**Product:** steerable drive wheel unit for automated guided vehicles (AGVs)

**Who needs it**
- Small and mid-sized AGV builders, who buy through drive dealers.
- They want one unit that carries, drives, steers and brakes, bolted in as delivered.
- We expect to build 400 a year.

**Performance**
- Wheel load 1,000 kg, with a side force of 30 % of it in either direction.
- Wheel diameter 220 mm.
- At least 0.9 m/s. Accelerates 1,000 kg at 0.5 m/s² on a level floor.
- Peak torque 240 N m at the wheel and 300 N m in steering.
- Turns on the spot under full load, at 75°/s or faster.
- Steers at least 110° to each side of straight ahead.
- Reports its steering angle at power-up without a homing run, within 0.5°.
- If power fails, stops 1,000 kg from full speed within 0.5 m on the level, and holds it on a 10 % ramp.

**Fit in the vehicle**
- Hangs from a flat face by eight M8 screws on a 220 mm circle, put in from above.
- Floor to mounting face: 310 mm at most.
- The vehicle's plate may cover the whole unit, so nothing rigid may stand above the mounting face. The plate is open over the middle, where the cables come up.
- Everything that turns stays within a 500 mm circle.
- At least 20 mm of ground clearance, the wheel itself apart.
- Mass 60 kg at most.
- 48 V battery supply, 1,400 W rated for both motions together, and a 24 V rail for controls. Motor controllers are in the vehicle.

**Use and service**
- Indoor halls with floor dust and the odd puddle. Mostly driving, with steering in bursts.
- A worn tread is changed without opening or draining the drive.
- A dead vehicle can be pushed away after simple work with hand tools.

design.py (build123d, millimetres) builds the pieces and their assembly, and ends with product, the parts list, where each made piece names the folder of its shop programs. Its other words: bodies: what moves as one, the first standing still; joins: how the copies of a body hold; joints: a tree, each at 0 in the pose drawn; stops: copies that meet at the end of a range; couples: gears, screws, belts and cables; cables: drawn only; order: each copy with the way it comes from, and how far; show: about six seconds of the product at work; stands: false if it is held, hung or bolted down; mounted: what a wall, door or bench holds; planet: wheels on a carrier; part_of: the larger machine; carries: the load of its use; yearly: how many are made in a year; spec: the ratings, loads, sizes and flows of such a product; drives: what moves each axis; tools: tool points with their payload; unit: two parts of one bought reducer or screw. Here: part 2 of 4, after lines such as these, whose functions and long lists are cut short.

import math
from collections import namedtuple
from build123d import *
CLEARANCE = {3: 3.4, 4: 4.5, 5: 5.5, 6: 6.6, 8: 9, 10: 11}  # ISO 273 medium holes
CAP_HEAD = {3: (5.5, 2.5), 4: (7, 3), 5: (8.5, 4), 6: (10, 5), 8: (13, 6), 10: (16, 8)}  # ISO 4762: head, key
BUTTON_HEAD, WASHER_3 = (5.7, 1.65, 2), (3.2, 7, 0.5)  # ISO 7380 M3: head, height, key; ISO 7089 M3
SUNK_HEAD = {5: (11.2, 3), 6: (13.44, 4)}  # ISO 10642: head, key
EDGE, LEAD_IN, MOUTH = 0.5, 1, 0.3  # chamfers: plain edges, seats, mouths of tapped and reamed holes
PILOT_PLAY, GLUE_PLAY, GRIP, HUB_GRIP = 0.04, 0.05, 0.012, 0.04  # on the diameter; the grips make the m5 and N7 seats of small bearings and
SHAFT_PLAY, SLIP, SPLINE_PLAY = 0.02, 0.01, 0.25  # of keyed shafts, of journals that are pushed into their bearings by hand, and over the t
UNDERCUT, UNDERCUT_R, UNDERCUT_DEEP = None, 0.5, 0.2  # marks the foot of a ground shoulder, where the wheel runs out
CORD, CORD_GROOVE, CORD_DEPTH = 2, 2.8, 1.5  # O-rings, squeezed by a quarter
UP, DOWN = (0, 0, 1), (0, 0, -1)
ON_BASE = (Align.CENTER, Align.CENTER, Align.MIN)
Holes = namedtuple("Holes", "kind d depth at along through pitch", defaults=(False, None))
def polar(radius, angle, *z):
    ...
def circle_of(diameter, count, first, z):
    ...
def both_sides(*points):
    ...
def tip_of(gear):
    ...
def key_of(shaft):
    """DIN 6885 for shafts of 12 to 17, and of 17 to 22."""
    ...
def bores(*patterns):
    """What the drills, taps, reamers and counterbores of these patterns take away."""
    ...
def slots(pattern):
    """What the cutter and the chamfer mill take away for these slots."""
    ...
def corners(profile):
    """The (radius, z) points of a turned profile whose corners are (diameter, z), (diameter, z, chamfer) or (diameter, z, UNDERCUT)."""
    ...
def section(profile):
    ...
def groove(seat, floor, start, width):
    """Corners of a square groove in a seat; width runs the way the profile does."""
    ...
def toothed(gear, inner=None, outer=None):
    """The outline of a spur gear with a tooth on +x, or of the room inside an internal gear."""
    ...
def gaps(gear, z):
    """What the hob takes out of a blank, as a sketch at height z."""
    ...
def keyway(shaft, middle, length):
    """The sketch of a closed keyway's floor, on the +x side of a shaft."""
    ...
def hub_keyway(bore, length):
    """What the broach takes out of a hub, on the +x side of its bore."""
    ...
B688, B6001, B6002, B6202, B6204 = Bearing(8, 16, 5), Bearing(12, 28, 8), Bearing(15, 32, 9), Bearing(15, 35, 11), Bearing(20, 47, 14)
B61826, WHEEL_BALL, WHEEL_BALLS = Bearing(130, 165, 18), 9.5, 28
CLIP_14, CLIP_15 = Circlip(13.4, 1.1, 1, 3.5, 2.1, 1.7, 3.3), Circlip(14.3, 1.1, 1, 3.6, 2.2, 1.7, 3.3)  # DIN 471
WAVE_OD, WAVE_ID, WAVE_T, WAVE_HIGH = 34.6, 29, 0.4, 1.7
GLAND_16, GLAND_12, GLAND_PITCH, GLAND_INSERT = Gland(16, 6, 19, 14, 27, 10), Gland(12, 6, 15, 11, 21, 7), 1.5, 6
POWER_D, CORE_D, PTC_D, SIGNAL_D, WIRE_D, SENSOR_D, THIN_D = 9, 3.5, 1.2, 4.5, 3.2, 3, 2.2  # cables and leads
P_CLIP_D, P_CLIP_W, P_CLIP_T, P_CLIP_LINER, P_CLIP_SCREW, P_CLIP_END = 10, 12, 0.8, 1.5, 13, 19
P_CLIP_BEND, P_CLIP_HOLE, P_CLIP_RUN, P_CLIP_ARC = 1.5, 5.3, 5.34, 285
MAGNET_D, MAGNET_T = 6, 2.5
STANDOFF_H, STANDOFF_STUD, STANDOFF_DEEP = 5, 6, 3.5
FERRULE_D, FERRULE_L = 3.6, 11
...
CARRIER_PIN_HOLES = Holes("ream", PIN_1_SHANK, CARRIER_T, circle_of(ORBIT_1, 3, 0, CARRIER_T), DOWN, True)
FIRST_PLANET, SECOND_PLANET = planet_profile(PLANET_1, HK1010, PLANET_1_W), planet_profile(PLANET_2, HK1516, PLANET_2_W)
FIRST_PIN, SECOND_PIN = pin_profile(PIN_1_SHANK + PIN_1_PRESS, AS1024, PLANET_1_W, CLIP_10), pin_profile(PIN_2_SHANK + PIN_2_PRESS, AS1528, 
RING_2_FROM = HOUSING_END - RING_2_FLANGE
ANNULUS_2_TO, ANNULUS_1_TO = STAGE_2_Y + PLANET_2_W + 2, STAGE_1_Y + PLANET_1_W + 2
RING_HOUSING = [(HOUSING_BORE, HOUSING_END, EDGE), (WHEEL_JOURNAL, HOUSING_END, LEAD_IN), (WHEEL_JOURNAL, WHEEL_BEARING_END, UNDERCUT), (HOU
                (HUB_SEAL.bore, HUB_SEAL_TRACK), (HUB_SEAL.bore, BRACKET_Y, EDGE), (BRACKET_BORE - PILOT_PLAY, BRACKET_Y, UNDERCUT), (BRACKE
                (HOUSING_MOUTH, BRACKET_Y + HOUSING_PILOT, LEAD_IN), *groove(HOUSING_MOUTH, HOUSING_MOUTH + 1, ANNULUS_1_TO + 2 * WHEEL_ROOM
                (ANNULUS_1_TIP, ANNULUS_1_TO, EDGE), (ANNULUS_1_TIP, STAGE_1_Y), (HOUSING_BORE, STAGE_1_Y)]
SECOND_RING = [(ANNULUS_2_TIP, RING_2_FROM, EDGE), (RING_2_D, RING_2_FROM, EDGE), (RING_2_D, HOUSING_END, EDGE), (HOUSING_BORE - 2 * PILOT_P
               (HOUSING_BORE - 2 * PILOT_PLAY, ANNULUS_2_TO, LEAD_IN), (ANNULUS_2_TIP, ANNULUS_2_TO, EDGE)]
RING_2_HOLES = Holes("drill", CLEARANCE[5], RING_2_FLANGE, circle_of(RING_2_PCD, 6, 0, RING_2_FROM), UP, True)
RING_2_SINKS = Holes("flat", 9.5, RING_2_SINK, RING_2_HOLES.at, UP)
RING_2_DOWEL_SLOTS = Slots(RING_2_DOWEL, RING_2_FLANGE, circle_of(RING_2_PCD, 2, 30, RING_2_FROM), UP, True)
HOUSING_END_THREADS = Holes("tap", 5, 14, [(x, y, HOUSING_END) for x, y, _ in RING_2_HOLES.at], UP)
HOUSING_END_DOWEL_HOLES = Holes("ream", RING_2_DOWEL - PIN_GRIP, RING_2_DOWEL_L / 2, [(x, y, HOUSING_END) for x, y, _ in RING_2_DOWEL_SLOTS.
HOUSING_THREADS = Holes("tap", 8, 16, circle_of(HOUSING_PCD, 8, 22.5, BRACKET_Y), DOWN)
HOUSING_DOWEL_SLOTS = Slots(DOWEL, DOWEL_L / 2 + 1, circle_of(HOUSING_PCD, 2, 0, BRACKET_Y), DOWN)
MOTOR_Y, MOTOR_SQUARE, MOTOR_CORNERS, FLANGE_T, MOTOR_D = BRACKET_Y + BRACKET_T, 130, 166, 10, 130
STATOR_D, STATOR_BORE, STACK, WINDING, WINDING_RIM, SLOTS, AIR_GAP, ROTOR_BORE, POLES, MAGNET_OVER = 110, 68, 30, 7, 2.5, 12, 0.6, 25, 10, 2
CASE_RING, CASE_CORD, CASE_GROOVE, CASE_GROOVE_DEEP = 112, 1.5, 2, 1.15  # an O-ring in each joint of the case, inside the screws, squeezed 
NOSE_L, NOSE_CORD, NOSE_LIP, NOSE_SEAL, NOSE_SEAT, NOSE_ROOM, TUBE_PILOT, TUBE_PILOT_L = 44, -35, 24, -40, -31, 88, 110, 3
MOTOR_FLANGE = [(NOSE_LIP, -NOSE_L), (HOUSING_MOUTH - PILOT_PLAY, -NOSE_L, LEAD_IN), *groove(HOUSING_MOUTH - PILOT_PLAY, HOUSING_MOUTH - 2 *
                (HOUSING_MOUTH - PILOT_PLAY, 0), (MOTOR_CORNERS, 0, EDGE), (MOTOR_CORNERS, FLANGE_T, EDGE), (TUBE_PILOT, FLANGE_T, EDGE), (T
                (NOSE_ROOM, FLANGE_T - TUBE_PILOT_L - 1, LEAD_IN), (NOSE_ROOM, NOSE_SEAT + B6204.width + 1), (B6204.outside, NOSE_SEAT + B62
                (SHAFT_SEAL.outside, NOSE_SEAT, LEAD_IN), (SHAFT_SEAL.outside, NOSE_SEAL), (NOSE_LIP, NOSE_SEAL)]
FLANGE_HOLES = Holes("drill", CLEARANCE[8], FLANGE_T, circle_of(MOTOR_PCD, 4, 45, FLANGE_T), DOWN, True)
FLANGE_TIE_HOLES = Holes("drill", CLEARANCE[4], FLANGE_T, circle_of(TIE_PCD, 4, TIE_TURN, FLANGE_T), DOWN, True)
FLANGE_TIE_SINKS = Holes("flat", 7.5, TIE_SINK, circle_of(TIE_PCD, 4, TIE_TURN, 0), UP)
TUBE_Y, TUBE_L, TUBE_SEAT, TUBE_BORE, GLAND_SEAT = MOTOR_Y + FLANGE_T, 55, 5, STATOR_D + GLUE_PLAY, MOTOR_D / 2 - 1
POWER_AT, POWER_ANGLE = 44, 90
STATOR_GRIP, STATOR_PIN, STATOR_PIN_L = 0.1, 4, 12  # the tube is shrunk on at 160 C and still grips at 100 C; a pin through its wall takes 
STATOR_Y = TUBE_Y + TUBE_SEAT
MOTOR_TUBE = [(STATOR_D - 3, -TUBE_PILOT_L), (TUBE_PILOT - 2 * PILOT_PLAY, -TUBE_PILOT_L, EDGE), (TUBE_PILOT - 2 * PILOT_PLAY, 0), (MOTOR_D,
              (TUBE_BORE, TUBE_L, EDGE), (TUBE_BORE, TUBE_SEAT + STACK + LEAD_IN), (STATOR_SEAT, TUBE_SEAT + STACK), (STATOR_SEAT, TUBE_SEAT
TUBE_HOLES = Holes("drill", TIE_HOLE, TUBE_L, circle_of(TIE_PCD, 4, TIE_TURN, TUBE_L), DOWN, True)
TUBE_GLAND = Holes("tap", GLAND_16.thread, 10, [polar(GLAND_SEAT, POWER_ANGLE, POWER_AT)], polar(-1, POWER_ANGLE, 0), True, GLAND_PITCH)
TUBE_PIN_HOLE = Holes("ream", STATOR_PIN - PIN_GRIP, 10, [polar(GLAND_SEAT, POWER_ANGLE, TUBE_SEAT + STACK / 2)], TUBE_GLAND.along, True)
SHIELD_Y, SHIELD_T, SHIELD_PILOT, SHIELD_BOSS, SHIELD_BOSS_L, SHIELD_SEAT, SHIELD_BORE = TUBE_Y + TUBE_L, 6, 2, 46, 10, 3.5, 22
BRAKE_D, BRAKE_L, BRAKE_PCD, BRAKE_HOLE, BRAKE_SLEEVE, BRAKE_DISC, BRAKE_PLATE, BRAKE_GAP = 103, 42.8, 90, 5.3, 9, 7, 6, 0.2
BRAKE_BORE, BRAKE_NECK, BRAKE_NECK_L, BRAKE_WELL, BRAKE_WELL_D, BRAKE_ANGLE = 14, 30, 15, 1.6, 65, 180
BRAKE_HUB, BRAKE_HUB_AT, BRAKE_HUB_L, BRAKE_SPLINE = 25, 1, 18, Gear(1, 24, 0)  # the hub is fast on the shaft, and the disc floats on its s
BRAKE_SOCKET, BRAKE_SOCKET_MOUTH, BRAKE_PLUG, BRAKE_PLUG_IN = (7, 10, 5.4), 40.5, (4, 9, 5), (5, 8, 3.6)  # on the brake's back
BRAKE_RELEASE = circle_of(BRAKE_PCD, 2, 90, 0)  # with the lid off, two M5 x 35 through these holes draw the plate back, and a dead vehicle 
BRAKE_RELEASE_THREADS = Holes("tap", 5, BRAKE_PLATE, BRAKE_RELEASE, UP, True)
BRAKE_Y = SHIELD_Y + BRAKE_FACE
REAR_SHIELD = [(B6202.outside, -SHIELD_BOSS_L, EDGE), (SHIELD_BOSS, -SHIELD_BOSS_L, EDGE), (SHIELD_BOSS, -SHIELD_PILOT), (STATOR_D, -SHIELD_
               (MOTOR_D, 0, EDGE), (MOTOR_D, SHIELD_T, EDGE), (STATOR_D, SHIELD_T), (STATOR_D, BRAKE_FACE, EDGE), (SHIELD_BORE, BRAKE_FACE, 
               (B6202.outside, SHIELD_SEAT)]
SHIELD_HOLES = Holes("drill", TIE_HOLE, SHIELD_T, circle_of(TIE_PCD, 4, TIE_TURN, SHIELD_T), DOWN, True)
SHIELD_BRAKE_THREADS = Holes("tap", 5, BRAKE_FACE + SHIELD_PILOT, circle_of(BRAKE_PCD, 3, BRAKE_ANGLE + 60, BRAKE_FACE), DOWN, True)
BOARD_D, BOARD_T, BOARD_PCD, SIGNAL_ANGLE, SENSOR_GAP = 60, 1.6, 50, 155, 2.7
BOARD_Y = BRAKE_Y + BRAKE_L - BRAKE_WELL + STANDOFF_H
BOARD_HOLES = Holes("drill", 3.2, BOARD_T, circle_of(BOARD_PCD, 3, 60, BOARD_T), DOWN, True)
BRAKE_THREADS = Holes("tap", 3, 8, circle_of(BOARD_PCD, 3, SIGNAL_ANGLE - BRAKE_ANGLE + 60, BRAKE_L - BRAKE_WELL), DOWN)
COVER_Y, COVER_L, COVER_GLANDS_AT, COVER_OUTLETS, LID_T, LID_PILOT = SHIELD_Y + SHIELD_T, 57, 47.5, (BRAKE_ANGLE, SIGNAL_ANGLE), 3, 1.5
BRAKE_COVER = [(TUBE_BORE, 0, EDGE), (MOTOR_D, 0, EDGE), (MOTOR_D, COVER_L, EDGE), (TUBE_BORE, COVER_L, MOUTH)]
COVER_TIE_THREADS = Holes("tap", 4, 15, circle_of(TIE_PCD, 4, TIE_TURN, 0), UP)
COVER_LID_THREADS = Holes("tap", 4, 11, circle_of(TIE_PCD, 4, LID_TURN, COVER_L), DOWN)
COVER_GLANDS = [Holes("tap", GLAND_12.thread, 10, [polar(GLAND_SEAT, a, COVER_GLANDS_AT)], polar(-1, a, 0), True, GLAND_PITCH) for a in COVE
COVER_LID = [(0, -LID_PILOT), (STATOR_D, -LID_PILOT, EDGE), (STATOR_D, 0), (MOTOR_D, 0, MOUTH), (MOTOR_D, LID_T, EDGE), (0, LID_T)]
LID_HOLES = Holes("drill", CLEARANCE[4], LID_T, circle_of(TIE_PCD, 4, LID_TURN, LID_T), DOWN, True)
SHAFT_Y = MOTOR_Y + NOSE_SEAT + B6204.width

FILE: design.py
REAR_BEARING_Y = SHIELD_Y + SHIELD_SEAT - WAVE_HIGH - B6202.width
HOLDER_Y, HOLDER_D, HOLDER_BORE, HOLDER_SEAT = BRAKE_Y + BRAKE_HUB_AT + BRAKE_HUB_L + 6, 14, 8, 8
HOLDER_L = BOARD_Y - SENSOR_GAP - HOLDER_Y
SHAFT_TIP, SHAFT_NECK, SHAFT_COLLAR_D, SHAFT_COLLAR_L = STAGE_2_Y + SUN_2_SEAT - SHAFT_Y, 14, 30, 5
PILOT_TO = SHAFT_TIP + B688.width + SUN_FLOAT
SUN_1_FROM, SUN_1_TO, SEAL_TRACK = STAGE_1_Y + 0.5 - SHAFT_Y, ANNULUS_1_TO - SHAFT_Y, MOTOR_Y + NOSE_SEAL - 1.5 - SHAFT_Y
ROTOR_FROM, ROTOR_TO = STATOR_Y - MAGNET_OVER - SHAFT_Y, STATOR_Y + STACK + MAGNET_OVER - SHAFT_Y
SHAFT_REAR, SHAFT_BRAKE, SHAFT_STUB = REAR_BEARING_Y - SHAFT_Y, BRAKE_Y + BRAKE_HUB_AT - SHAFT_Y, HOLDER_Y - SHAFT_Y
SHAFT_END, BRAKE_KEY_AT = SHAFT_STUB + HOLDER_SEAT - 1, SHAFT_BRAKE + BRAKE_HUB_L / 2
ROTOR_SHAFT = [(0, SHAFT_TIP), (PILOT_JOURNAL, SHAFT_TIP, EDGE), (PILOT_JOURNAL, PILOT_TO, UNDERCUT), (B688.bore + 2, PILOT_TO), (B688.bore + 2, SUN_1_FROM),
               (tip_of(SUN_1), SUN_1_FROM, EDGE), (tip_of(SUN_1), SUN_1_TO), (SHAFT_NECK, SUN_1_TO), (SHAFT_NECK, SEAL_TRACK), (B6204.bore + GRIP, SEAL_TRACK, LEAD_IN), (B6204.bore + GRIP, 0, UNDERCUT),
               (B6204.bore + 6, 0), (B6204.bore + 6, ROTOR_FROM - SHAFT_COLLAR_L), (SHAFT_COLLAR_D, ROTOR_FROM - SHAFT_COLLAR_L, EDGE), (SHAFT_COLLAR_D, ROTOR_FROM, EDGE),
               (ROTOR_BORE - PILOT_PLAY, ROTOR_FROM, UNDERCUT), (ROTOR_BORE - PILOT_PLAY, ROTOR_TO, EDGE), (B6202.bore + 5, ROTOR_TO), (B6202.bore + 5, SHAFT_REAR), (B6202.bore + GRIP, SHAFT_REAR, UNDERCUT),
               (B6202.bore + GRIP, SHAFT_BRAKE), (BRAKE_BORE - SHAFT_PLAY, SHAFT_BRAKE, UNDERCUT), *groove(BRAKE_BORE - SHAFT_PLAY, CLIP_14.groove, SHAFT_BRAKE + BRAKE_HUB_L, CLIP_14.slot),
               (BRAKE_BORE - SHAFT_PLAY, SHAFT_STUB, EDGE), (HOLDER_BORE - GLUE_PLAY, SHAFT_STUB), (HOLDER_BORE - GLUE_PLAY, SHAFT_END, EDGE), (0, SHAFT_END)]
MAGNET_HOLDER = [(0, HOLDER_SEAT), (HOLDER_BORE, HOLDER_SEAT), (HOLDER_BORE, 0, MOUTH), (HOLDER_D, 0, MOUTH), (HOLDER_D, HOLDER_L, EDGE), (MAGNET_D + GLUE_PLAY, HOLDER_L, MOUTH),
                 (MAGNET_D + GLUE_PLAY, HOLDER_L - MAGNET_T), (0, HOLDER_L - MAGNET_T)]


# ================================================================ made pieces
def track(z, side):
    """Section of a gothic-arch ball track: side is 1 in the outer ring and -1 in the inner."""
    with BuildSketch(Plane.XZ) as arch:
        with Locations((TRACK_D / 2 - side * TRACK_OFFSET, z - TRACK_OFFSET)):
            Circle(TRACK_R)
        with Locations((TRACK_D / 2 - side * TRACK_OFFSET, z + TRACK_OFFSET)):
            Circle(TRACK_R, mode=Mode.INTERSECT)
    return arch.sketch


def make_gear_ring():
    """Flanks and roots are broken at both ends of the teeth, as much as the tips."""
    with BuildPart() as ring:
        revolve(section(GEAR_RING), axis=Axis.Z)
        revolve(track(TRACK_UP, 1), axis=Axis.Z, mode=Mode.SUBTRACT)
        add(bores(RING_THREADS, RING_BLOCK_THREADS), mode=Mode.SUBTRACT)
        extrude(gaps(RING_GEAR, 0), amount=RING_TEETH_H, dir=UP, mode=Mode.SUBTRACT)
    return ring.part


def make_inner_ring():
    with BuildPart() as ring:
        revolve(section(INNER_RING), axis=Axis.Z)
        revolve(track(INNER_TRACK, -1), axis=Axis.Z, mode=Mode.SUBTRACT)
        for pattern in (INNER_HOLES, INNER_SINKS, INNER_MOUTHS, LOADING_HOLE, INNER_PIN_HOLE, GREASE_WAY, NIPPLE_THREAD):
            add(bores(pattern), mode=Mode.SUBTRACT)
    return ring.part


def make_loading_plug():
    with BuildPart() as plug:
        revolve(section(PLUG), axis=Axis.Z)
        with BuildSketch(Plane.YZ):  # its share of the track is relieved and carries no load
            with Locations((0, TRACK_D / 2 - PLUG_RELIEF - PLUG_FROM)):
                Circle(BALL_D / 2)
        revolve(axis=Axis((0, 0, -PLUG_FROM), (0, 1, 0)), mode=Mode.SUBTRACT)
        add(bores(PLUG_HOLE, PLUG_THREAD), mode=Mode.SUBTRACT)
    return plug.part


def make_ball_spacer():
    lean = CUP_L * math.tan(math.radians(CUP_DRAFT))
    ball_at = polar(TRACK_D / 2, BALL_STEP / 2)[1] + CUP_R - BALL_D / 2 - CUP_PLAY
    with BuildPart() as spacer:
        with BuildSketch(Plane.XZ):
            Polygon(*corners([(CUP_BORE, -CUP_L / 2), (CUP_D - lean, -CUP_L / 2), (CUP_D, 0), (CUP_D - lean, CUP_L / 2), (CUP_BORE, CUP_L / 2)]), align=None)
            with Locations((0, -ball_at), (0, ball_at)):
                Circle(CUP_R, mode=Mode.SUBTRACT)
        revolve(axis=Axis.Z)
    return spacer.part


def turned(profile, *patterns):
    """A plain turned piece with its holes."""
    with BuildPart() as piece:
        revolve(section(profile), axis=Axis.Z)
        for pattern in patterns:
            add(bores(pattern), mode=Mode.SUBTRACT)
    return piece.part


def make_ring_seal():
    return turned(RING_SEAL)


def make_spacer_ring():
    return turned(SPACER_RING, SPACER_HOLES)


def make_stop_block():
    with BuildPart() as block:
        with BuildSketch():
            RectangleRounded(BLOCK_W, BLOCK_L, BLOCK_CORNER)
        extrude(amount=BLOCK_T)
        add(bores(BLOCK_HOLES), mode=Mode.SUBTRACT)
        add(bores(BLOCK_SINKS), mode=Mode.SUBTRACT)
    return block.part


def plate_outline():
    """The round end, a corner under each pinion, and the tangents between them."""
    x, y = PLATE_CORNERS[1]
    lean = math.degrees(math.atan2(y, x) - math.acos((PLATE_R - PLATE_CORNER) / math.hypot(x, y)))
    with BuildSketch() as outline:
        with BuildLine():
            end = CenterArc((0, 0), PLATE_R, 180 - lean, 180 + 2 * lean)
            right = CenterArc(PLATE_CORNERS[1], PLATE_CORNER, lean, 90 - lean)
            left = CenterArc(PLATE_CORNERS[0], PLATE_CORNER, 90, 90 - lean)
            for before, after in ((end, right), (right, left), (left, end)):
                Line(before @ 1, after @ 0)
        make_face()
    return outline.sketch


def cutaway(*steps):
    """A stepped bore with chamfered mouths through a plate; steps are (diameter, z) and (diameter, z, chamfer)."""
    return turned([(0, steps[0][1]), *steps, (0, steps[-1][1])])


def make_plate():
    seat, well = PLATE_T - SPACER_SEAT, PLATE_T - CORNER_WELL_H
    with BuildPart() as plate:
        extrude(plate_outline(), amount=PLATE_T, dir=UP)
        chamfer(plate.edges().filter_by(Axis.Z, reverse=True), EDGE)
        add(cutaway((BORE + 2 * BORE_EDGE, 0), (BORE, BORE_EDGE), (BORE, seat - FLOOR_SEAT), (FLOOR_SEAT_D, seat - FLOOR_SEAT), (FLOOR_SEAT_D, seat), (SPACER_D, seat),
                    (SPACER_D, PLATE_T - EDGE), (SPACER_D + 2 * EDGE, PLATE_T)), mode=Mode.SUBTRACT)
        with BuildSketch(Plane.XY.offset(seat)):
            with Locations(*FLOOR_EARS):
                Circle(FLOOR_NOTCH / 2)
        extrude(amount=-FLOOR_SEAT, mode=Mode.SUBTRACT)
        for centre, pilot in PLATE_PILOTS:
            with Locations(centre):
                add(cutaway((pilot + 2 * EDGE, 0), (pilot, EDGE), (pilot, well), (CORNER_WELL, well), (CORNER_WELL, PLATE_T)), mode=Mode.SUBTRACT)
        add(bores(PLATE_RING_THREADS, PLATE_GEARHEAD_HOLES, PLATE_CORNER_HOLES, PLATE_FOOT_HOLES, PLATE_DOWEL_HOLE, PLATE_STOP_HOLES, PLATE_SWITCH_THREADS, PLATE_CLIP_THREADS), mode=Mode.SUBTRACT)
        add(bores(PLATE_FOOT_SINKS, PLATE_GEARHEAD_SINKS), mode=Mode.SUBTRACT)
        add(slots(PLATE_DOWEL_SLOT), mode=Mode.SUBTRACT)
    return plate.part


def floor_outline():
    with BuildSketch() as outline:
        Circle(FLOOR_D / 2)
        with Locations(*FLOOR_EARS):
            Circle(FLOOR_EAR / 2)
        fillet(outline.vertices(Select.LAST), EDGE)
        with Locations((0, FLOOR_EDGE)):
            Rectangle(FLOOR_D, FLOOR_D, align=(Align.CENTER, Align.MIN), mode=Mode.SUBTRACT)
        fillet(outline.vertices().group_by(Axis.Y)[-1], FLOOR_T)
    return outline.sketch


def make_bore_floor():
    with BuildPart() as floor:
        extrude(floor_outline(), amount=FLOOR_T, dir=UP)
    return floor.part


def keyed_pinion(bore):
    with BuildPart() as pinion:
        revolve(section(pinion_profile(bore)), axis=Axis.Z)
        add(hub_keyway(bore, PINION_H), mode=Mode.SUBTRACT)
        extrude(gaps(PINION_GEAR, PINION_H - PINION_TEETH_H), amount=PINION_TEETH_H, dir=UP, mode=Mode.SUBTRACT)
    return pinion.part


def make_drive_pinion():
    return keyed_pinion(DRIVE_BORE)


def make_pinion():
    return keyed_pinion(IDLER_BORE)


def make_drive_cap():
    return turned(DRIVE_CAP)


def make_encoder_cap():
    return turned(ENCODER_CAP)


def make_idler_housing():
    return turned(IDLER_HOUSING, IDLER_THREADS, IDLER_END_THREADS, IDLER_KEY_HOLE)


def make_idler_shaft():
    with BuildPart() as shaft:
        revolve(section(IDLER_SHAFT), axis=Axis.Z)
        add(bores(IDLER_SHAFT_THREAD), mode=Mode.SUBTRACT)
        extrude(keyway(IDLER_BORE, PINION_KEY_AT, IDLER_KEY_L), amount=IDLER_BORE, mode=Mode.SUBTRACT)
        with Locations((STUB / 2 - STUB_FLAT, 0, COUPLING_TOP)):  # flat for the coupling's set screw
            Box(STUB, STUB, COUPLING_L, align=(Align.MIN, Align.CENTER, Align.MAX), mode=Mode.SUBTRACT)
    return shaft.part


def make_encoder_plate():
    return turned(ENCODER_PLATE, ENCODER_PLATE_RIM, ENCODER_PLATE_HOLES)


def bracket_outline(z, stock):
    """The upright and its two feet seen along the axle at height z, with the draft taken off."""
    draft = z * math.tan(math.radians(CAST_DRAFT))
    half, top = BRACKET_W / 2 - draft, BRACKET_TOP + stock + 2 - draft
    right = [(half, -half), (half, BRACKET_WAIST), (FOOT_OUT - draft, BRACKET_TOP - FOOT_NECK), (FOOT_OUT - draft, top), (FOOT_IN + draft, top), (FOOT_IN + draft, WINDOW_FLOOR - draft)]
    with BuildSketch(Plane.XY.offset(z)) as outline:
        Polygon(*right, *[(-x, y) for x, y in reversed(right)], align=None)
        fillet(outline.vertices().group_by(Axis.Y)[0], BRACKET_CORNER - draft)
        fillet(outline.vertices().filter_by_position(Axis.Y, WINDOW_FLOOR - 3, WINDOW_FLOOR + 1), WINDOW_CORNER + draft)
    return outline.sketch


def bracket_casting(stock):
    """The inverted L as cast, with this much stock on the faces that are machined."""
    with BuildPart() as casting:
        loft([bracket_outline(-stock, stock), bracket_outline(FOOT_L, stock)], ruled=True)
        with BuildSketch(Plane.YZ) as side:
            Polygon((-BRACKET_W, BRACKET_T), (BRACKET_TOP - FOOT_ROOT, BRACKET_T), (BRACKET_TOP - FOOT_TIP, FOOT_L), (BRACKET_TOP - FOOT_TIP, 2 * FOOT_L),
                    (-BRACKET_W, 2 * FOOT_L), align=None)
            fillet(side.vertices().group_by(Axis.Y)[0].sort_by(Axis.X)[-1], FOOT_FILLET)
        extrude(amount=BRACKET_W, both=True, mode=Mode.SUBTRACT)
        with BuildSketch(Plane.XY.offset(BRACKET_T)):  # the cables' way between the gussets
            Rectangle(2 * (FOOT_IN + 1), 2 * BRACKET_W, align=(Align.CENTER, Align.MIN))
        extrude(amount=FOOT_L, taper=-CAST_DRAFT, mode=Mode.SUBTRACT)
        if stock:
            with BuildSketch(Plane.XY.offset(BRACKET_T)):  # pad for the motor
                RectangleRounded(BRACKET_PAD, BRACKET_PAD, BRACKET_CORNER - stock)
            extrude(amount=stock, taper=2 * CAST_DRAFT)
    return casting.part


def make_bracket():
    with BuildPart() as bracket:
        add(bracket_casting(0))
        split(bisect_by=Plane(origin=(0, BRACKET_TOP, 0), z_dir=(0, -1, 0)))
        add(cutaway((BRACKET_BORE + 2 * EDGE, 0), (BRACKET_BORE, EDGE), (BRACKET_BORE, BRACKET_T)), mode=Mode.SUBTRACT)
        add(bores(ROOT_THREADS, TIP_THREADS, FOOT_DOWEL_HOLES, BRACKET_HOLES, BRACKET_DOWEL_HOLES, BRACKET_THREADS, BRACKET_GUARD_THREADS), mode=Mode.SUBTRACT)
        add(bores(BRACKET_SINKS), mode=Mode.SUBTRACT)
    return bracket.part


def guard_outline(top):
    """The strip, and its tongue as far as top."""
    with BuildSketch() as outline:
        RectangleRounded(GUARD_W, GUARD_H, GUARD_CORNER)
        Rectangle(TONGUE_W, top, align=(Align.CENTER, Align.MIN))
        fillet(outline.vertices().filter_by_position(Axis.X, -TONGUE_W / 2, TONGUE_W / 2).group_by(Axis.Y)[0], GUARD_T / 2)
    return outline.sketch


def make_cable_guard():
    with BuildPart() as guard:
        extrude(guard_outline(TONGUE_FROM), amount=GUARD_T, dir=UP)
        add(bores(GUARD_HOLES), mode=Mode.SUBTRACT)
        revolve(guard.faces().sort_by(Axis.Y)[-1], Axis((0, TONGUE_FROM, -TONGUE_BEND), (-1, 0, 0)), TONGUE_LEAN)
        with BuildSketch(Plane(TONGUE)) as tongue:
            Rectangle(TONGUE_W, TONGUE_L, align=(Align.CENTER, Align.MIN))
            fillet(tongue.vertices().group_by(Axis.Y)[-1], GUARD_CORNER)
            with Locations(*both_sides((STRAP_X, STRAP_AT))):
                Circle(STRAP_HOLE / 2, mode=Mode.SUBTRACT)
        extrude(amount=GUARD_T)
    return guard.part


def annulus(gear, z):
    with BuildSketch(Plane.XY.offset(z)) as room:
        add(toothed(gear, gear.module * (gear.teeth - 2) / 2 - 0.1, gear.module * (gear.teeth + 2.5) / 2))
    return room.sketch


def make_ring_gear_housing():
    with BuildPart() as housing:
        revolve(section(RING_HOUSING), axis=Axis.Z)
        add(bores(HOUSING_THREADS, HOUSING_END_THREADS, HOUSING_END_DOWEL_HOLES), mode=Mode.SUBTRACT)
        add(slots(HOUSING_DOWEL_SLOTS), mode=Mode.SUBTRACT)
        extrude(annulus(ANNULUS_1, STAGE_1_Y), amount=ANNULUS_1_TO - STAGE_1_Y, dir=UP, mode=Mode.SUBTRACT)
    return housing.part


def make_second_ring_gear():
    with BuildPart() as ring:
        add(turned(SECOND_RING, RING_2_HOLES, RING_2_SINKS))
        add(slots(RING_2_DOWEL_SLOTS), mode=Mode.SUBTRACT)
        extrude(annulus(ANNULUS_2, RING_2_FROM), amount=ANNULUS_2_TO - RING_2_FROM, dir=UP, mode=Mode.SUBTRACT)
    return ring.part


def make_hub():
    return turned(HUB, HUB_WHEEL_THREADS, HUB_CARRIER_THREADS, HUB_DOWEL_HOLES)

def make_wheel_rim():
    return turned(WHEEL_RIM, RIM_HOLES, RIM_HEAD_HOLES)


def make_tread():
    with BuildPart() as tread:
        with BuildSketch(Plane.XZ) as band:
            Polygon(*corners([(RIM_D, -HUB_END), (WHEEL_D, -HUB_END), (WHEEL_D, HUB_END), (RIM_D, HUB_END), *RIM_KEYS[::-1]]), align=None)
            fillet(band.vertices().group_by(Axis.X)[-1], TREAD_EDGE)
        revolve(axis=Axis.Z)
    return tread.part


def make_output_carrier():
    with BuildPart() as carrier:
        add(turned(OUTPUT_CARRIER, OUTPUT_PIN_HOLES, OUTPUT_HOLES, OUTPUT_WHEEL_HOLES, OUTPUT_JACK_THREADS, OUTPUT_OIL_THREADS, OUTPUT_THREADS))
        add(slots(OUTPUT_DOWEL_SLOTS), mode=Mode.SUBTRACT)
    return carrier.part


def make_closing_plate():
    return turned(CLOSING_PLATE, CLOSING_HOLES, BREATHER_THREAD)


def make_first_carrier():
    with BuildPart() as carrier:
        revolve(section(FIRST_CARRIER), axis=Axis.Z)
        add(bores(CARRIER_PIN_HOLES), mode=Mode.SUBTRACT)
        with BuildSketch():  # splines of the second sun's tooth form
            add(toothed(SPLINE, SPLINE_MINOR / 2 - 0.1, SPLINE_D / 2 + SPLINE_PLAY), rotation=180 / SPLINE.teeth)
        extrude(amount=SPLINE_L, mode=Mode.SUBTRACT)
    return carrier.part


def hobbed(profile, gear, start, end):
    with BuildPart() as wheel:
        revolve(section(profile), axis=Axis.Z)
        extrude(gaps(gear, start), amount=end - start, dir=UP, mode=Mode.SUBTRACT)
    return wheel.part


def make_first_planet():
    return hobbed(FIRST_PLANET, PLANET_1, 0, PLANET_1_W)


def make_second_planet():
    return hobbed(SECOND_PLANET, PLANET_2, 0, PLANET_2_W)


def make_second_sun():
    return hobbed(SECOND_SUN, SUN_2, SUN_2_COLLAR, SPLINE_TO)


def make_first_planet_pin():
    return turned(FIRST_PIN)


def make_second_planet_pin():
    return turned(SECOND_PIN)


def make_rotor_shaft():
    with BuildPart() as shaft:
        add(hobbed(ROTOR_SHAFT, SUN_1, SUN_1_FROM, SUN_1_TO))
        extrude(keyway(BRAKE_BORE, BRAKE_KEY_AT, SHORT_KEY_L), amount=BRAKE_BORE, mode=Mode.SUBTRACT)
    return shaft.part


def make_motor_flange():
    with BuildPart() as flange:
        revolve(section(MOTOR_FLANGE), axis=Axis.Z)
        Box(MOTOR_SQUARE, MOTOR_SQUARE, 3 * NOSE_L, mode=Mode.INTERSECT)
        chamfer([edge for edge in flange.edges().filter_by(GeomType.LINE) if edge.length > MOTOR_SQUARE / 2], MOUTH)
        add(bores(FLANGE_HOLES, FLANGE_TIE_HOLES), mode=Mode.SUBTRACT)
        add(bores(FLANGE_TIE_SINKS), mode=Mode.SUBTRACT)
    return flange.part


def gland_flat(angle):
    return Plane(origin=polar(GLAND_SEAT, angle, 0), z_dir=polar(-1, angle, 0))


def case_groove(z):
    """The room of an O-ring in an end face, from the height z up."""
    middle = CASE_RING + CASE_CORD
    return turned([(middle + side * CASE_GROOVE, z + up * CASE_GROOVE_DEEP) for side, up in ((-1, 0), (1, 0), (1, 1), (-1, 1))])


def make_motor_tube():
    with BuildPart() as tube:
        revolve(section(MOTOR_TUBE), axis=Axis.Z)
        split(bisect_by=gland_flat(POWER_ANGLE))
        add(bores(TUBE_HOLES, TUBE_GLAND, TUBE_PIN_HOLE), mode=Mode.SUBTRACT)
        add(case_groove(0), mode=Mode.SUBTRACT)
    return tube.part


def make_rear_shield():
    with BuildPart() as shield:
        add(turned(REAR_SHIELD, SHIELD_HOLES, SHIELD_BRAKE_THREADS))
        add([case_groove(0), case_groove(SHIELD_T - CASE_GROOVE_DEEP)], mode=Mode.SUBTRACT)
    return shield.part


def make_brake_cover():
    with BuildPart() as cover:
        revolve(section(BRAKE_COVER), axis=Axis.Z)
        for angle in COVER_OUTLETS:
            split(bisect_by=gland_flat(angle))
        add(bores(COVER_TIE_THREADS, COVER_LID_THREADS, *COVER_GLANDS), mode=Mode.SUBTRACT)
        add(case_groove(COVER_L - CASE_GROOVE_DEEP), mode=Mode.SUBTRACT)
    return cover.part


def make_cover_lid():
    return turned(COVER_LID, LID_HOLES)


def make_magnet_holder():
    return turned(MAGNET_HOLDER)


def make_encoder_board():
    with BuildPart() as board:
        Cylinder(BOARD_D / 2, BOARD_T, align=ON_BASE)
        add(bores(BOARD_HOLES), mode=Mode.SUBTRACT)
    return board.part


# ================================================================ bought pieces
def socket(across, top, depth):
    with BuildPart() as hexagon:
        with BuildSketch(Plane.XY.offset(top)):
            RegularPolygon(across / 2, 6, major_radius=False)
        extrude(amount=-depth)
    return hexagon.part


def make_cap_screw(d, length):
    head, key = CAP_HEAD[d]
    with BuildPart() as screw:
        revolve(section([(0, -length), (d, -length, 0.1 * d), (d, 0), (head, 0), (head, d, 0.1 * d), (0, d)]), axis=Axis.Z)
        add(socket(key, d, 0.55 * d), mode=Mode.SUBTRACT)
    return screw.part


def make_sunk_screw(d, length):
    head, key = SUNK_HEAD[d]
    with BuildPart() as screw:
        revolve(section([(0, -length), (d, -length, 0.1 * d), (d, (d - head) / 2), (head, 0), (0, 0)]), axis=Axis.Z)
        add(socket(key, 0, 0.44 * d), mode=Mode.SUBTRACT)
    return screw.part


def make_button_screw(length):
    head, high, key = BUTTON_HEAD
    with BuildPart() as screw:
        with BuildSketch(Plane.XZ):
            with BuildLine():
                shank = Polyline((0.7 * key, high), (0, high), (0, -length), (1.2, -length), (1.5, 0.3 - length), (1.5, 0), (head / 2, 0), (head / 2, 0.35))
                RadiusArc(shank @ 0, shank @ 1, 3)
            make_face()
        revolve(axis=Axis.Z)
        add(socket(key, high, 1.1), mode=Mode.SUBTRACT)
    return screw.part


def make_set_screw(d, length):
    with BuildPart() as screw:
        revolve(section([(0, -length), (d, -length, 0.12 * d), (d, 0), (0, 0)]), axis=Axis.Z)
        add(socket(d / 2, 0, 0.7 * d), mode=Mode.SUBTRACT)
    return screw.part


def make_lock_nut():
    with BuildPart() as nut:
        revolve(section([(SWITCH_D, 0), (15, 0, 0.9), (15, 4, 0.9), (SWITCH_D, 4)]), axis=Axis.Z)
        add(socket(13, 4, 4), mode=Mode.INTERSECT)
    return nut.part


def make_dowel(d, length):
    return turned([(0, 0), (d, 0, 0.1 * d), (d, length, 0.1 * d), (0, length)])


def make_key(shaft, length):
    with BuildPart() as key:
        with BuildSketch():
            SlotOverall(length, key_of(shaft).width)
        extrude(amount=key_of(shaft).width)
        chamfer(key.edges().filter_by(Axis.Z, reverse=True), 0.3)
    return key.part


def make_ball():
    with BuildPart() as ball:
        Sphere(BALL_D / 2)
    return ball.part


def make_o_ring(bore, cord=CORD):
    with BuildPart() as ring:
        Torus((bore + cord) / 2, cord / 2)
    return ring.part


def make_ring(bore, outside, width):
    return turned([(bore, 0), (outside, 0), (outside, width), (bore, width)])


def ball_row(b, play):
    with BuildPart() as row:
        with Locations((0, 0, b.width / 2)):
            Torus((b.bore + b.outside) / 4, 0.14 * (b.outside - b.bore) + play)
    return row.part


def make_bearing_inner(b, balls=False):
    land = b.bore + 0.32 * (b.outside - b.bore)
    with BuildPart() as ring:
        revolve(section([(b.bore, 0, 0.3), (land, 0), (land, b.width), (b.bore, b.width, 0.3)]), axis=Axis.Z)
        if balls:
            add(ball_row(b, 0))
    return ring.part


def make_bearing_outer(b, balls=False):
    land = b.bore + 0.32 * (b.outside - b.bore) + 0.5
    with BuildPart() as ring:
        revolve(section([(land, 0), (b.outside, 0, 0.3), (b.outside, b.width, 0.3), (land, b.width)]), axis=Axis.Z)
        if balls:
            add(ball_row(b, 0.02), mode=Mode.SUBTRACT)
    return ring.part


def make_wheel_bearing_ring(seat, side):
    circle, wide = (B61826.bore + B61826.outside) / 2, B61826.width
    with BuildPart() as ring:
        revolve(section([(seat, 0, 0.7), (circle + side * 0.6 * WHEEL_BALL, 0), (circle + side * 0.6 * WHEEL_BALL, wide), (seat, wide, 0.7)]), axis=Axis.Z)
        with Locations((0, 0, wide / 2)):
            Torus(circle / 2, 0.51 * WHEEL_BALL, mode=Mode.SUBTRACT)
    return ring.part


def make_wheel_bearing_balls():
    circle = (B61826.bore + B61826.outside) / 2
    with BuildPart() as balls:
        with BuildSketch(Plane.XZ):  # the cage
            with Locations((circle / 2, B61826.width / 2 + 0.2 * WHEEL_BALL)):
                Rectangle(0.35 * WHEEL_BALL, 0.8 * WHEEL_BALL)
        revolve(axis=Axis.Z)
        with Locations(*circle_of(circle, WHEEL_BALLS, 0, B61826.width / 2)):
            Sphere(WHEEL_BALL / 2)
    return balls.part


def make_needle_cup(n):
    with BuildPart() as cup:
        Cylinder(n.outside / 2, n.width)
        fillet(cup.edges().filter_by(GeomType.CIRCLE), 0.8 * n.wall)  # drawn and rolled over
        Cylinder(n.outside / 2 - n.wall, n.width - 2 * n.wall, mode=Mode.SUBTRACT)
        Cylinder(n.bore / 2 + 0.2 * n.needle, n.width, mode=Mode.SUBTRACT)  # the lips keep the cage in
    return Pos(0, 0, n.width / 2) * cup.part


def make_needles(n):
    middle, room = (n.bore + n.needle) / 2, n.width - 2 * n.wall
    with BuildPart() as needles:
        Cylinder(middle + 0.25 * n.needle, room - 0.2)  # the cage
        Cylinder(middle - 0.2 * n.needle, room, mode=Mode.SUBTRACT)
        with PolarLocations(middle, n.count):
            Cylinder(n.needle / 2 - 0.01, room - 0.4 * n.needle - 0.6)
    return Pos(0, 0, n.width / 2) * needles.part


def make_lip_seal(s, dust_lip=False):
    """The air side lies on z = 0."""
    r, room, w = s.bore / 2, (s.outside - s.bore) / 2, s.width
    case = [(0.93, 0), (1, 0.1), (1, 0.9), (0.93, 1), (0.76, 1), (0.72, 0.95), (0.72, 0.28)]
    lip = [(0.3, 0.28), (0.25, 0.42), (0.3, 0.56), (0.3, 0.76), (0.36, 0.8), (0.36, 0.88), (0.3, 0.95), (0.23, 0.95), (0, 0.72), (0.205, 0.28), (0.22, 0)]
    with BuildPart() as seal:
        with BuildSketch(Plane.XZ):
            Polygon(*[(r + a * room, b * w) for a, b in case], *[(r + a * w, b * w) for a, b in lip], align=None)
            with Locations((r + 0.34 * w, 0.66 * w)):
                Circle(0.07 * w)  # garter spring
            if dust_lip:
                Polygon(*[(r + a * w, b * w) for a, b in ((0.25, 0.02), (0.25, 0.2), (0, 0.1), (0, 0.04))], align=None)
        revolve(axis=Axis.Z)
    return seal.part


def make_shaft_circlip(c):
    inner, across = c.groove / 2, c.gap / 2 + c.hole
    with BuildPart() as ring:
        with BuildSketch():
            with Locations((0, 0.2 * c.back)):
                Circle(inner + 0.8 * c.back)
            with Locations((-across, -0.6 * inner), (across, -0.6 * inner)):
                Rectangle(2 * c.hole, inner + c.lug, align=(Align.CENTER, Align.MAX))
            Circle(inner + c.lug, mode=Mode.INTERSECT)
            Circle(inner, mode=Mode.SUBTRACT)
            Rectangle(c.gap, inner + 2 * c.lug, align=(Align.CENTER, Align.MAX), mode=Mode.SUBTRACT)
            with Locations(*both_sides((across, -math.sqrt((inner + c.lug - c.hole) ** 2 - across**2)))):
                Circle(c.hole / 2, mode=Mode.SUBTRACT)
        extrude(amount=c.thick)
    return ring.part


def make_bore_circlip(c):
    outer, across = c.groove / 2, c.gap / 2 + c.hole
    eyes = both_sides((across, -math.sqrt((outer - c.lug + c.hole) ** 2 - across**2)))
    with BuildPart() as ring:
        with BuildSketch():
            Circle(outer)
            with Locations((0, -0.2 * c.back)):
                Circle(outer - 0.8 * c.back, mode=Mode.SUBTRACT)
            with Locations(*eyes):
                Circle(0.95 * c.hole)
                Circle(c.hole / 2, mode=Mode.SUBTRACT)
            Rectangle(c.gap, 2 * outer, align=(Align.CENTER, Align.MAX), mode=Mode.SUBTRACT)
        extrude(amount=c.thick)
    return ring.part


def make_wave_washer():
    wave, angles = (WAVE_HIGH - WAVE_T) / 2, range(0, 360, 10)
    rims = [Edge.make_spline([polar(d / 2, a, wave + wave * math.cos(math.radians(3 * a))) for a in angles], periodic=True) for d in (WAVE_ID, WAVE_OD)]
    with BuildPart() as washer:
        extrude(Face.make_surface_from_curves(*rims), amount=WAVE_T, dir=UP)
    return washer.part


def make_grease_nipple():
    with BuildPart() as nipple:
        revolve(section([(2.5, -5.5), (6, -5.5, 0.6), (6, 3), (4.9, 4.4), (4.9, 5.8), (6.5, 6.8), (6.5, 7.9), (3.2, 10.5), (2, 10.5), (2, 10), (0, 10), (0, 3), (2.5, 3)]), axis=Axis.Z)
        with BuildSketch():
            RegularPolygon(7 / 2, 6, major_radius=False, rotation=30)
            Circle(2.5 / 2, mode=Mode.SUBTRACT)
        extrude(amount=3)
        with Locations((0, 0, 9.6)):
            Sphere(0.9)  # the ball that closes it
    return nipple.part


def make_oil_plug():
    with BuildPart() as plug:
        revolve(section([(0, -OIL_PLUG_L), (OIL_PLUG, -OIL_PLUG_L, 0.7), *groove(OIL_PLUG, OIL_PLUG - 1.6, -1.5, 1.5)[:3], (OIL_COLLAR, 0), (OIL_COLLAR, OIL_COLLAR_T, EDGE), (0, OIL_COLLAR_T)]), axis=Axis.Z)
        add(socket(5, OIL_COLLAR_T, 5), mode=Mode.SUBTRACT)
    return plug.part


def make_breather():
    neck, cap, vent = BREATHER_HEX - 6, BREATHER_HEX - 1, BREATHER_HEX_H + 1
    with BuildPart() as breather:
        revolve(section([(0, -OIL_PLUG_L), (OIL_PLUG, -OIL_PLUG_L, 0.7), (OIL_PLUG, 0), (neck, 0), (neck, vent + 1), (cap, vent + 1), (cap, BREATHER_H, LEAD_IN), (0, BREATHER_H)]), axis=Axis.Z)
        add(socket(BREATHER_HEX, BREATHER_HEX_H, BREATHER_HEX_H))
        with Locations((0, 0, -OIL_PLUG_L)):
            Cylinder(BREATHER_BORE / 2, OIL_PLUG_L + vent + 1, align=ON_BASE, mode=Mode.SUBTRACT)
        with Locations((0, 0, vent)):
            Cylinder(0.75, neck, rotation=(90, 0, 0), mode=Mode.SUBTRACT)  # the air leaves under the cap
    return breather.part


def servo_square(z):
    with BuildSketch(Plane.XY.offset(z)) as square:
        Rectangle(SERVO_SQUARE, SERVO_SQUARE)
        Circle(SERVO_PCD / 2 + 6, mode=Mode.INTERSECT)
    return square.sketch


def make_gearhead_case():
    foot = -GEARHEAD_L - ADAPTER_L
    with BuildPart() as case:
        revolve(section([(0, -GEARHEAD_L), (GEARHEAD_D, -GEARHEAD_L, 1), *groove(GEARHEAD_D, GEARHEAD_D - 1, -48, 1), *groove(GEARHEAD_D, GEARHEAD_D - 1, -23, 1), (GEARHEAD_D, 0, EDGE),
                         (GEARHEAD_PILOT - PILOT_PLAY, 0), (GEARHEAD_PILOT - PILOT_PLAY, CORNER_PILOT_H, EDGE), (0, CORNER_PILOT_H)]), axis=Axis.Z)
        extrude(servo_square(foot), amount=ADAPTER_L, dir=UP)
        add(cutaway((SERVO_PILOT, foot), (SERVO_PILOT, foot + 4), (20, foot + 4), (20, foot + 4.9), (24.1, foot + 4.9), (24.1, -50), (40.1, -50), (40.1, -4),
                    (DRIVE_COLLAR + 0.1, -4), (DRIVE_COLLAR + 0.1, CORNER_PILOT_H)), mode=Mode.SUBTRACT)
        add(bores(GEARHEAD_THREADS, ADAPTER_THREADS), mode=Mode.SUBTRACT)
    return case.part


def make_gearhead_output():
    with BuildPart() as shaft:
        revolve(section([(0, -49.9), (40, -49.9), (40, -4.1), (DRIVE_COLLAR, -4.1), (DRIVE_COLLAR, PINION_SEAT), (DRIVE_BORE - SHAFT_PLAY, PINION_SEAT), (DRIVE_BORE - SHAFT_PLAY, SHAFT_TOP, EDGE), (0, SHAFT_TOP)]), axis=Axis.Z)
        add(bores(GEARHEAD_END_THREAD), mode=Mode.SUBTRACT)
        extrude(keyway(DRIVE_BORE, PINION_KEY_AT, DRIVE_KEY_L), amount=DRIVE_BORE, mode=Mode.SUBTRACT)
    return shaft.part


def make_gearhead_input():
    """Drawn from the motor's face."""
    with BuildPart() as hub:
        revolve(section([(SERVO_SHAFT, 5, EDGE), (24, 5), (24, GEARHEAD_L + ADAPTER_L - 50.1), (0, GEARHEAD_L + ADAPTER_L - 50.1), (0, SERVO_SHAFT_L + 1), (SERVO_SHAFT, SERVO_SHAFT_L + 1)]), axis=Axis.Z)
        add(hub_keyway(SERVO_SHAFT, SERVO_SHAFT_L), mode=Mode.SUBTRACT)
    return hub.part


def outlet(radius, z, d):
    """A cable's sleeve on the +x side of a round case."""
    with BuildPart() as sleeve:
        with BuildSketch(Plane(origin=(radius - 4, 0, z), z_dir=(1, 0, 0))):
            Circle(d / 2)
        extrude(amount=8)
    return sleeve.part


def make_steering_motor_case():
    with BuildPart() as case:
        revolve(section([(0, -SERVO_L), (SERVO_SQUARE - 6, -SERVO_L, 2), (SERVO_SQUARE - 6, SERVO_CAP_L - SERVO_L), (SERVO_SQUARE - 1, SERVO_CAP_L - SERVO_L, 1),
                         *groove(SERVO_SQUARE - 1, SERVO_SQUARE - 2, -62, 1), (SERVO_SQUARE - 1, 0), (SERVO_PILOT - PILOT_PLAY, 0), (SERVO_PILOT - PILOT_PLAY, 3, EDGE), (0, 3)]), axis=Axis.Z)
        extrude(servo_square(-SERVO_FLANGE), amount=SERVO_FLANGE, dir=UP)
        add(outlet(SERVO_SQUARE / 2, SERVO_LEADS, 11))
        add(outlet(SERVO_SQUARE / 2 - 3, SERVO_SIGNAL, 8))
        add(cutaway((42.2, -60), (42.2, -12), (SERVO_SHAFT + 0.1, -12), (SERVO_SHAFT + 0.1, 3)), mode=Mode.SUBTRACT)
        add(bores(Holes("drill", CLEARANCE[5], SERVO_FLANGE, circle_of(SERVO_PCD, 4, 45, 0), DOWN, True)), mode=Mode.SUBTRACT)
    return case.part


def make_steering_motor_rotor():
    with BuildPart() as rotor:
        revolve(section([(0, -59.9), (42, -59.9), (42, -12.1), (SERVO_SHAFT - SHAFT_PLAY, -12.1), (SERVO_SHAFT - SHAFT_PLAY, SERVO_SHAFT_L, EDGE), (0, SERVO_SHAFT_L)]), axis=Axis.Z)
        extrude(keyway(SERVO_SHAFT, SERVO_KEY_AT, SHORT_KEY_L), amount=SERVO_SHAFT, mode=Mode.SUBTRACT)
    return rotor.part


def make_angle_encoder_case():
    with BuildPart() as case:
        revolve(section([(0, -ENCODER_L), (ENCODER_D, -ENCODER_L, 1.5), *groove(ENCODER_D, ENCODER_D - 1, -11, 1), (ENCODER_D, 0, EDGE), (ENCODER_PILOT - PILOT_PLAY, 0),
                         (ENCODER_PILOT - PILOT_PLAY, 3, MOUTH), (STUB + 0.1, 3), (STUB + 0.1, -4), (12.1, -4), (12.1, -14), (0, -14)]), axis=Axis.Z)
        add(outlet(ENCODER_D / 2, ENCODER_OUTLET, 8))
        add(bores(ENCODER_THREADS), mode=Mode.SUBTRACT)
    return case.part


def make_angle_encoder_shaft():
    with BuildPart() as shaft:
        revolve(section([(0, -13.9), (12, -13.9), (12, -4.1), (STUB - SHAFT_PLAY, -4.1), (STUB - SHAFT_PLAY, ENCODER_SHAFT_L, MOUTH), (0, ENCODER_SHAFT_L)]), axis=Axis.Z)
        with Locations((STUB / 2 - STUB_FLAT, 0, 5)):
            Box(STUB, STUB, ENCODER_SHAFT_L, align=(Align.MIN, Align.CENTER, Align.MIN), mode=Mode.SUBTRACT)
    return shaft.part


def make_coupling():
    with BuildPart() as coupling:
        revolve(section([(STUB, -COUPLING_L, MOUTH), (COUPLING_D, -COUPLING_L, EDGE), (COUPLING_D, 0, EDGE), (STUB, 0, MOUTH)]), axis=Axis.Z)
        for k, z in enumerate((-8, -10, -12, -14)):  # the cuts that let it flex
            with Locations(Location((0, 0, z), (0, 0, 180 * k)) * Pos(5, 0, 0)):
                Box(COUPLING_D, COUPLING_D + 1, 0.5, mode=Mode.SUBTRACT)
        add(bores(Holes("tap", 3, COUPLING_D / 2, [(COUPLING_D / 2, 0, z) for z in COUPLING_SCREWS], (-1, 0, 0), True)), mode=Mode.SUBTRACT)
    return coupling.part


def make_limit_switch():
    return turned([(0, -SWITCH_L), (5, -SWITCH_L), (6.5, 6 - SWITCH_L), (SWITCH_D, 6 - SWITCH_L), (SWITCH_D, 0, EDGE), (0, 0)])


def make_stator_stack():
    with BuildPart() as stack:
        add(make_ring(STATOR_BORE, STATOR_D, STACK))
        with PolarLocations(STATOR_BORE / 2, SLOTS, 180 / SLOTS):
            Box(3, 2, STACK, align=ON_BASE, mode=Mode.SUBTRACT)  # slot mouths
        add(bores(Holes("flat", STATOR_PIN + GLUE_PLAY, STATOR_PIN_L + EDGE, [polar(GLAND_SEAT, POWER_ANGLE, STACK / 2)], TUBE_PIN_HOLE.along)), mode=Mode.SUBTRACT)
    return stack.part


def make_stator_windings(lead_end):
    inner, outer = STATOR_BORE + 3, STATOR_D - 2 * WINDING_RIM
    with BuildPart() as windings:
        revolve(section([(inner, 0), (outer, 0), (outer, WINDING, 2), (inner, WINDING, 2)]), axis=Axis.Z)
        with Locations((0, 0, 2)):
            with PolarLocations((inner + outer) / 4, SLOTS, 180 / SLOTS):
                Box((outer - inner) / 2 + 2, 1.5, WINDING, align=ON_BASE, mode=Mode.SUBTRACT)  # between the coils
        if lead_end:
            with Locations(polar(outer / 2 - 9, POWER_ANGLE, WINDING)):
                Box(16, 6, 6, align=ON_BASE)  # splices of the three phases and of the PTC
    return windings.part


def make_rotor():
    outer, long = STATOR_BORE / 2 - AIR_GAP, STACK + 2 * MAGNET_OVER
    with BuildPart() as rotor:
        add(make_ring(ROTOR_BORE, 2 * outer, long))
        with PolarLocations(outer, POLES):
            Box(7, 2, long, align=ON_BASE, mode=Mode.SUBTRACT)  # between the magnets
    return rotor.part


def brake_bars(d, high):
    return bores(Holes("drill", d, high, circle_of(BRAKE_PCD, 3, 60, 0), UP, True))


def make_brake_body():
    """Its socket opens toward +x."""
    low, bore = BRAKE_DISC + BRAKE_PLATE + BRAKE_GAP, BRAKE_NECK + 1
    with BuildPart() as body:
        revolve(section([(bore, low), (BRAKE_D, low), (BRAKE_D, BRAKE_L, 1), (BRAKE_WELL_D, BRAKE_L), (BRAKE_WELL_D, BRAKE_L - BRAKE_WELL), (bore, BRAKE_L - BRAKE_WELL)]), axis=Axis.Z)
        add(brake_bars(BRAKE_SLEEVE, low + 1))
        add(brake_bars(BRAKE_HOLE, BRAKE_L) + bores(BRAKE_THREADS, Holes("drill", CLEARANCE[5], BRAKE_L, BRAKE_RELEASE, UP, True)), mode=Mode.SUBTRACT)
        with Locations((BRAKE_SOCKET_MOUTH, 0, BRAKE_L + BRAKE_SOCKET[2] / 2)):
            Box(*BRAKE_SOCKET, align=(Align.MAX, Align.CENTER, Align.CENTER))
            Box(*[size + GLUE_PLAY for size in BRAKE_PLUG_IN], align=(Align.MAX, Align.CENTER, Align.CENTER), mode=Mode.SUBTRACT)
    return body.part


def make_brake_plate():
    with BuildPart() as plate:
        add(make_ring(BRAKE_NECK + 1, BRAKE_D - 1, BRAKE_PLATE))
        add(brake_bars(BRAKE_SLEEVE + 0.4, BRAKE_PLATE) + bores(BRAKE_RELEASE_THREADS), mode=Mode.SUBTRACT)
    return plate.part


def make_brake_hub():
    with BuildPart() as hub:
        with BuildSketch():
            add(toothed(BRAKE_SPLINE, outer=BRAKE_HUB / 2))
            Circle(BRAKE_BORE / 2, mode=Mode.SUBTRACT)
        extrude(amount=BRAKE_HUB_L)
        add(hub_keyway(BRAKE_BORE, BRAKE_HUB_L), mode=Mode.SUBTRACT)
    return hub.part


def make_brake_disc():
    disc = BRAKE_PCD - BRAKE_SLEEVE - 2
    with BuildPart() as rotor:
        revolve(section([(0, 0), (disc, 0), (disc, BRAKE_DISC), (BRAKE_NECK, BRAKE_DISC), (BRAKE_NECK, BRAKE_NECK_L), (0, BRAKE_NECK_L)]), axis=Axis.Z)
        with BuildSketch():
            add(toothed(BRAKE_SPLINE._replace(backlash=-GLUE_PLAY), BRAKE_HUB / 2 - BRAKE_SPLINE.module, BRAKE_HUB / 2 + SPLINE_PLAY))
        extrude(amount=BRAKE_NECK_L, mode=Mode.SUBTRACT)
    return rotor.part

def make_standoff():
    with BuildPart() as standoff:
        revolve(section([(0, -STANDOFF_STUD), (3, -STANDOFF_STUD, 0.3), (3, -0.75), (2.35, -0.75), (2.35, 0), (6.49, 0, 0.44), (6.49, STANDOFF_H, 0.44),
                         (3, STANDOFF_H), (3, STANDOFF_H - STANDOFF_DEEP), (0, STANDOFF_H - STANDOFF_DEEP)]), axis=Axis.Z)
        with BuildSketch():
            RegularPolygon(5.5 / 2, 6, major_radius=False, rotation=30)
        extrude(amount=STANDOFF_STUD, both=True, mode=Mode.INTERSECT)
    return standoff.part


def make_elbow_gland(g, *cables):
    """The thread points to -z; the cables, each (diameter, y), leave along +x through an insert that closes on them."""
    side, body = Plane(origin=(0, 0, g.high), z_dir=(1, 0, 0)), g.spanner - 4
    with BuildPart() as gland:
        revolve(section([(0, -g.reach), (g.thread, -g.reach, 0.7), (g.thread, 0), (body, 0), (body, g.high + body / 2 + 0.5, 2.5), (0, g.high + body / 2 + 0.5)]), axis=Axis.Z)
        add(socket(g.spanner - 1, 3.5, 3.5))
        with Locations(side):
            add(turned([(0, 0), (body - 1, 0), (body - 1, g.nose - 4), (body, g.nose - 4), (body, g.nose, 1.5), (0, g.nose)]))
            add(socket(g.spanner - 2, g.nose - 4, 7))  # dome nut
            Cylinder(g.bore / 2, g.nose - GLAND_INSERT, align=ON_BASE, mode=Mode.SUBTRACT)
        for d, y in cables:
            with Locations(Pos(0, y, 0) * side.location):
                Cylinder(d / 2, g.nose, align=ON_BASE, mode=Mode.SUBTRACT)
        with Locations((0, 0, -g.reach)):
            Cylinder(g.bore / 2 + 0.2, g.reach + g.high + g.bore / 2 + 0.3, align=ON_BASE, mode=Mode.SUBTRACT)
    return gland.part


def make_p_clip_band():
    """The bundle runs along y, the screw stands at +x."""
    loop, bend = P_CLIP_D / 2 + P_CLIP_LINER + P_CLIP_T / 2, P_CLIP_BEND + P_CLIP_T / 2
    middle, upper = loop + P_CLIP_T / 2, 1.5 * P_CLIP_T + 0.2
    fall = math.degrees(math.asin((middle - upper - bend) / (loop + bend)))
    knee = polar(loop + bend, fall)[0]
    with BuildPart() as band:
        with BuildLine(Plane.XZ) as path:
            Line((P_CLIP_END, P_CLIP_T / 2), (0, P_CLIP_T / 2))
            CenterArc((0, middle), loop, -90, -270 - fall)
            CenterArc((knee, upper + bend), bend, 180 - fall, 90 + fall)
            Line((knee, upper), (P_CLIP_END, upper))
        with BuildSketch(Plane(origin=(P_CLIP_END, 0, P_CLIP_T / 2), x_dir=(0, 1, 0), z_dir=(-1, 0, 0))):
            Rectangle(P_CLIP_W, P_CLIP_T)
        sweep(path=path.line)
        with Locations((P_CLIP_SCREW, 0)):
            Cylinder(P_CLIP_HOLE / 2, 10, mode=Mode.SUBTRACT)
        fillet(band.edges().filter_by(Axis.Z).group_by(Axis.X)[-1], 0.4 * P_CLIP_W)
    return band.part


def make_p_clip_liner():
    with BuildPart() as liner:
        with BuildSketch(Plane.YZ) as channel:  # it grips the band's edges
            with Locations((0, (P_CLIP_T + P_CLIP_LINER - 0.8) / 2)):
                Rectangle(P_CLIP_W + 2.4, P_CLIP_T + P_CLIP_LINER + 0.8)
            with Locations((0, P_CLIP_T / 2)):
                Rectangle(P_CLIP_W + 0.1, P_CLIP_T + 0.1, mode=Mode.SUBTRACT)
            with Locations((0, -0.5)):
                Rectangle(P_CLIP_W - 4, 1.2, mode=Mode.SUBTRACT)
        extrude(amount=P_CLIP_RUN)
        revolve(channel.sketch, axis=Axis((0, 0, P_CLIP_D / 2 + P_CLIP_LINER + P_CLIP_T), (0, 1, 0)), revolution_arc=P_CLIP_ARC)
        split(bisect_by=Plane.XY)
    return liner.part


def make_plug(grip, nose, up):
    """Its nose goes in along -x, as far as x = 0, so far up from the face that carries the socket."""
    with BuildPart() as plug:
        with Locations((0, 0, 0.2 - up)):
            Box(*grip, align=(Align.MIN, Align.CENTER, Align.MIN))
        Box(*nose, align=(Align.MAX, Align.CENTER, Align.CENTER))
    return plug.part


def make_cable_tie():
    """As it lies round the leads, which run along y, with its head behind the tongue and its tail cut off."""
    with BuildPart() as tie:
        with BuildSketch(Plane.XZ) as loop:
            Polygon(*BUNDLE, *[(-x, z) for x, z in reversed(BUNDLE)], align=None)
            fillet(loop.vertices().filter_by_position(Axis.Y, 0, POWER_D), THIN_D)
            room = loop.sketch
            offset(amount=STRAP_T)
            add(room, mode=Mode.SUBTRACT)
        extrude(amount=STRAP_W / 2, both=True)
        with Locations((0, 0, -GUARD_T)):
            Box(*STRAP_HEAD, align=(Align.CENTER, Align.CENTER, Align.MAX))
    return tie.part


def make_ferrule():
    return turned([(0, 0), (FERRULE_D, 0), (FERRULE_D, 4), (2.4, 5), (2.4, FERRULE_L), (0, FERRULE_L)])


# ================================================================ places
AXLE = Plane(origin=(0, 0, AXLE_Z), x_dir=(-1, 0, 0), z_dir=(0, 1, 0)).location
FLIP = Rot(180, 0, 0)
RING = Location((0, 0, RING_Z), (0, 0, RING_TURN))
BLOCK = RING * Rot(0, 0, BLOCK_ANGLE) * Pos(BLOCK_R, 0, -BLOCK_T)
DRIVE, IDLER = (Pos(x, y, PLATE_Z) for x, y in PINIONS)
SERVO = DRIVE * Location((0, 0, SERVO_Z - PLATE_Z), (0, 0, 90))
ENCODER = IDLER * Location((0, 0, ENCODER_Z - PLATE_Z), (0, 0, 180))
DRIVE_TURN, IDLER_TURN = (a + 180 - 180 / PINION_GEAR.teeth + (a - RING_TURN) * RING_GEAR.teeth / PINION_GEAR.teeth for a in (180 - PINION_ANGLE, PINION_ANGLE))
IDLER_TURN = math.remainder(IDLER_TURN, 360 / PINION_GEAR.teeth)  # the coupling's screws face the key hole
DRIVE_SHAFT, IDLER_AXIS = DRIVE * Rot(0, 0, DRIVE_TURN), IDLER * Rot(0, 0, IDLER_TURN)
ROTOR_TURN = 180 / SUN_1.teeth
CUP_ANGLES = [PLUG_ANGLE + 360 - LOADING_GAP / 2 - (k + 0.5) * BALL_STEP for k in range(BALLS)]
BALL_ANGLES = [a - BALL_STEP / 2 for a in CUP_ANGLES[:-1]] + [PLUG_ANGLE]


def axle(y, turn=0):
    return AXLE * Location((0, 0, y), (0, 0, turn))


def radial(radius, angle, z, way=1):
    return Plane(origin=polar(radius, angle, z), x_dir=polar(1, angle + 90, 0), z_dir=polar(way, angle, 0)).location


def heads(place, holes, lift=0):
    """Screws that go in the way these holes are drilled, their heads this far above the mouths."""
    return [place * Plane(origin=p, z_dir=-Vector(holes.along)).offset(lift).location for p in holes.at]


def key_in(shaft, middle):
    return Plane(origin=(shaft / 2 - key_of(shaft).in_shaft, 0, middle), x_dir=UP, z_dir=(1, 0, 0)).location
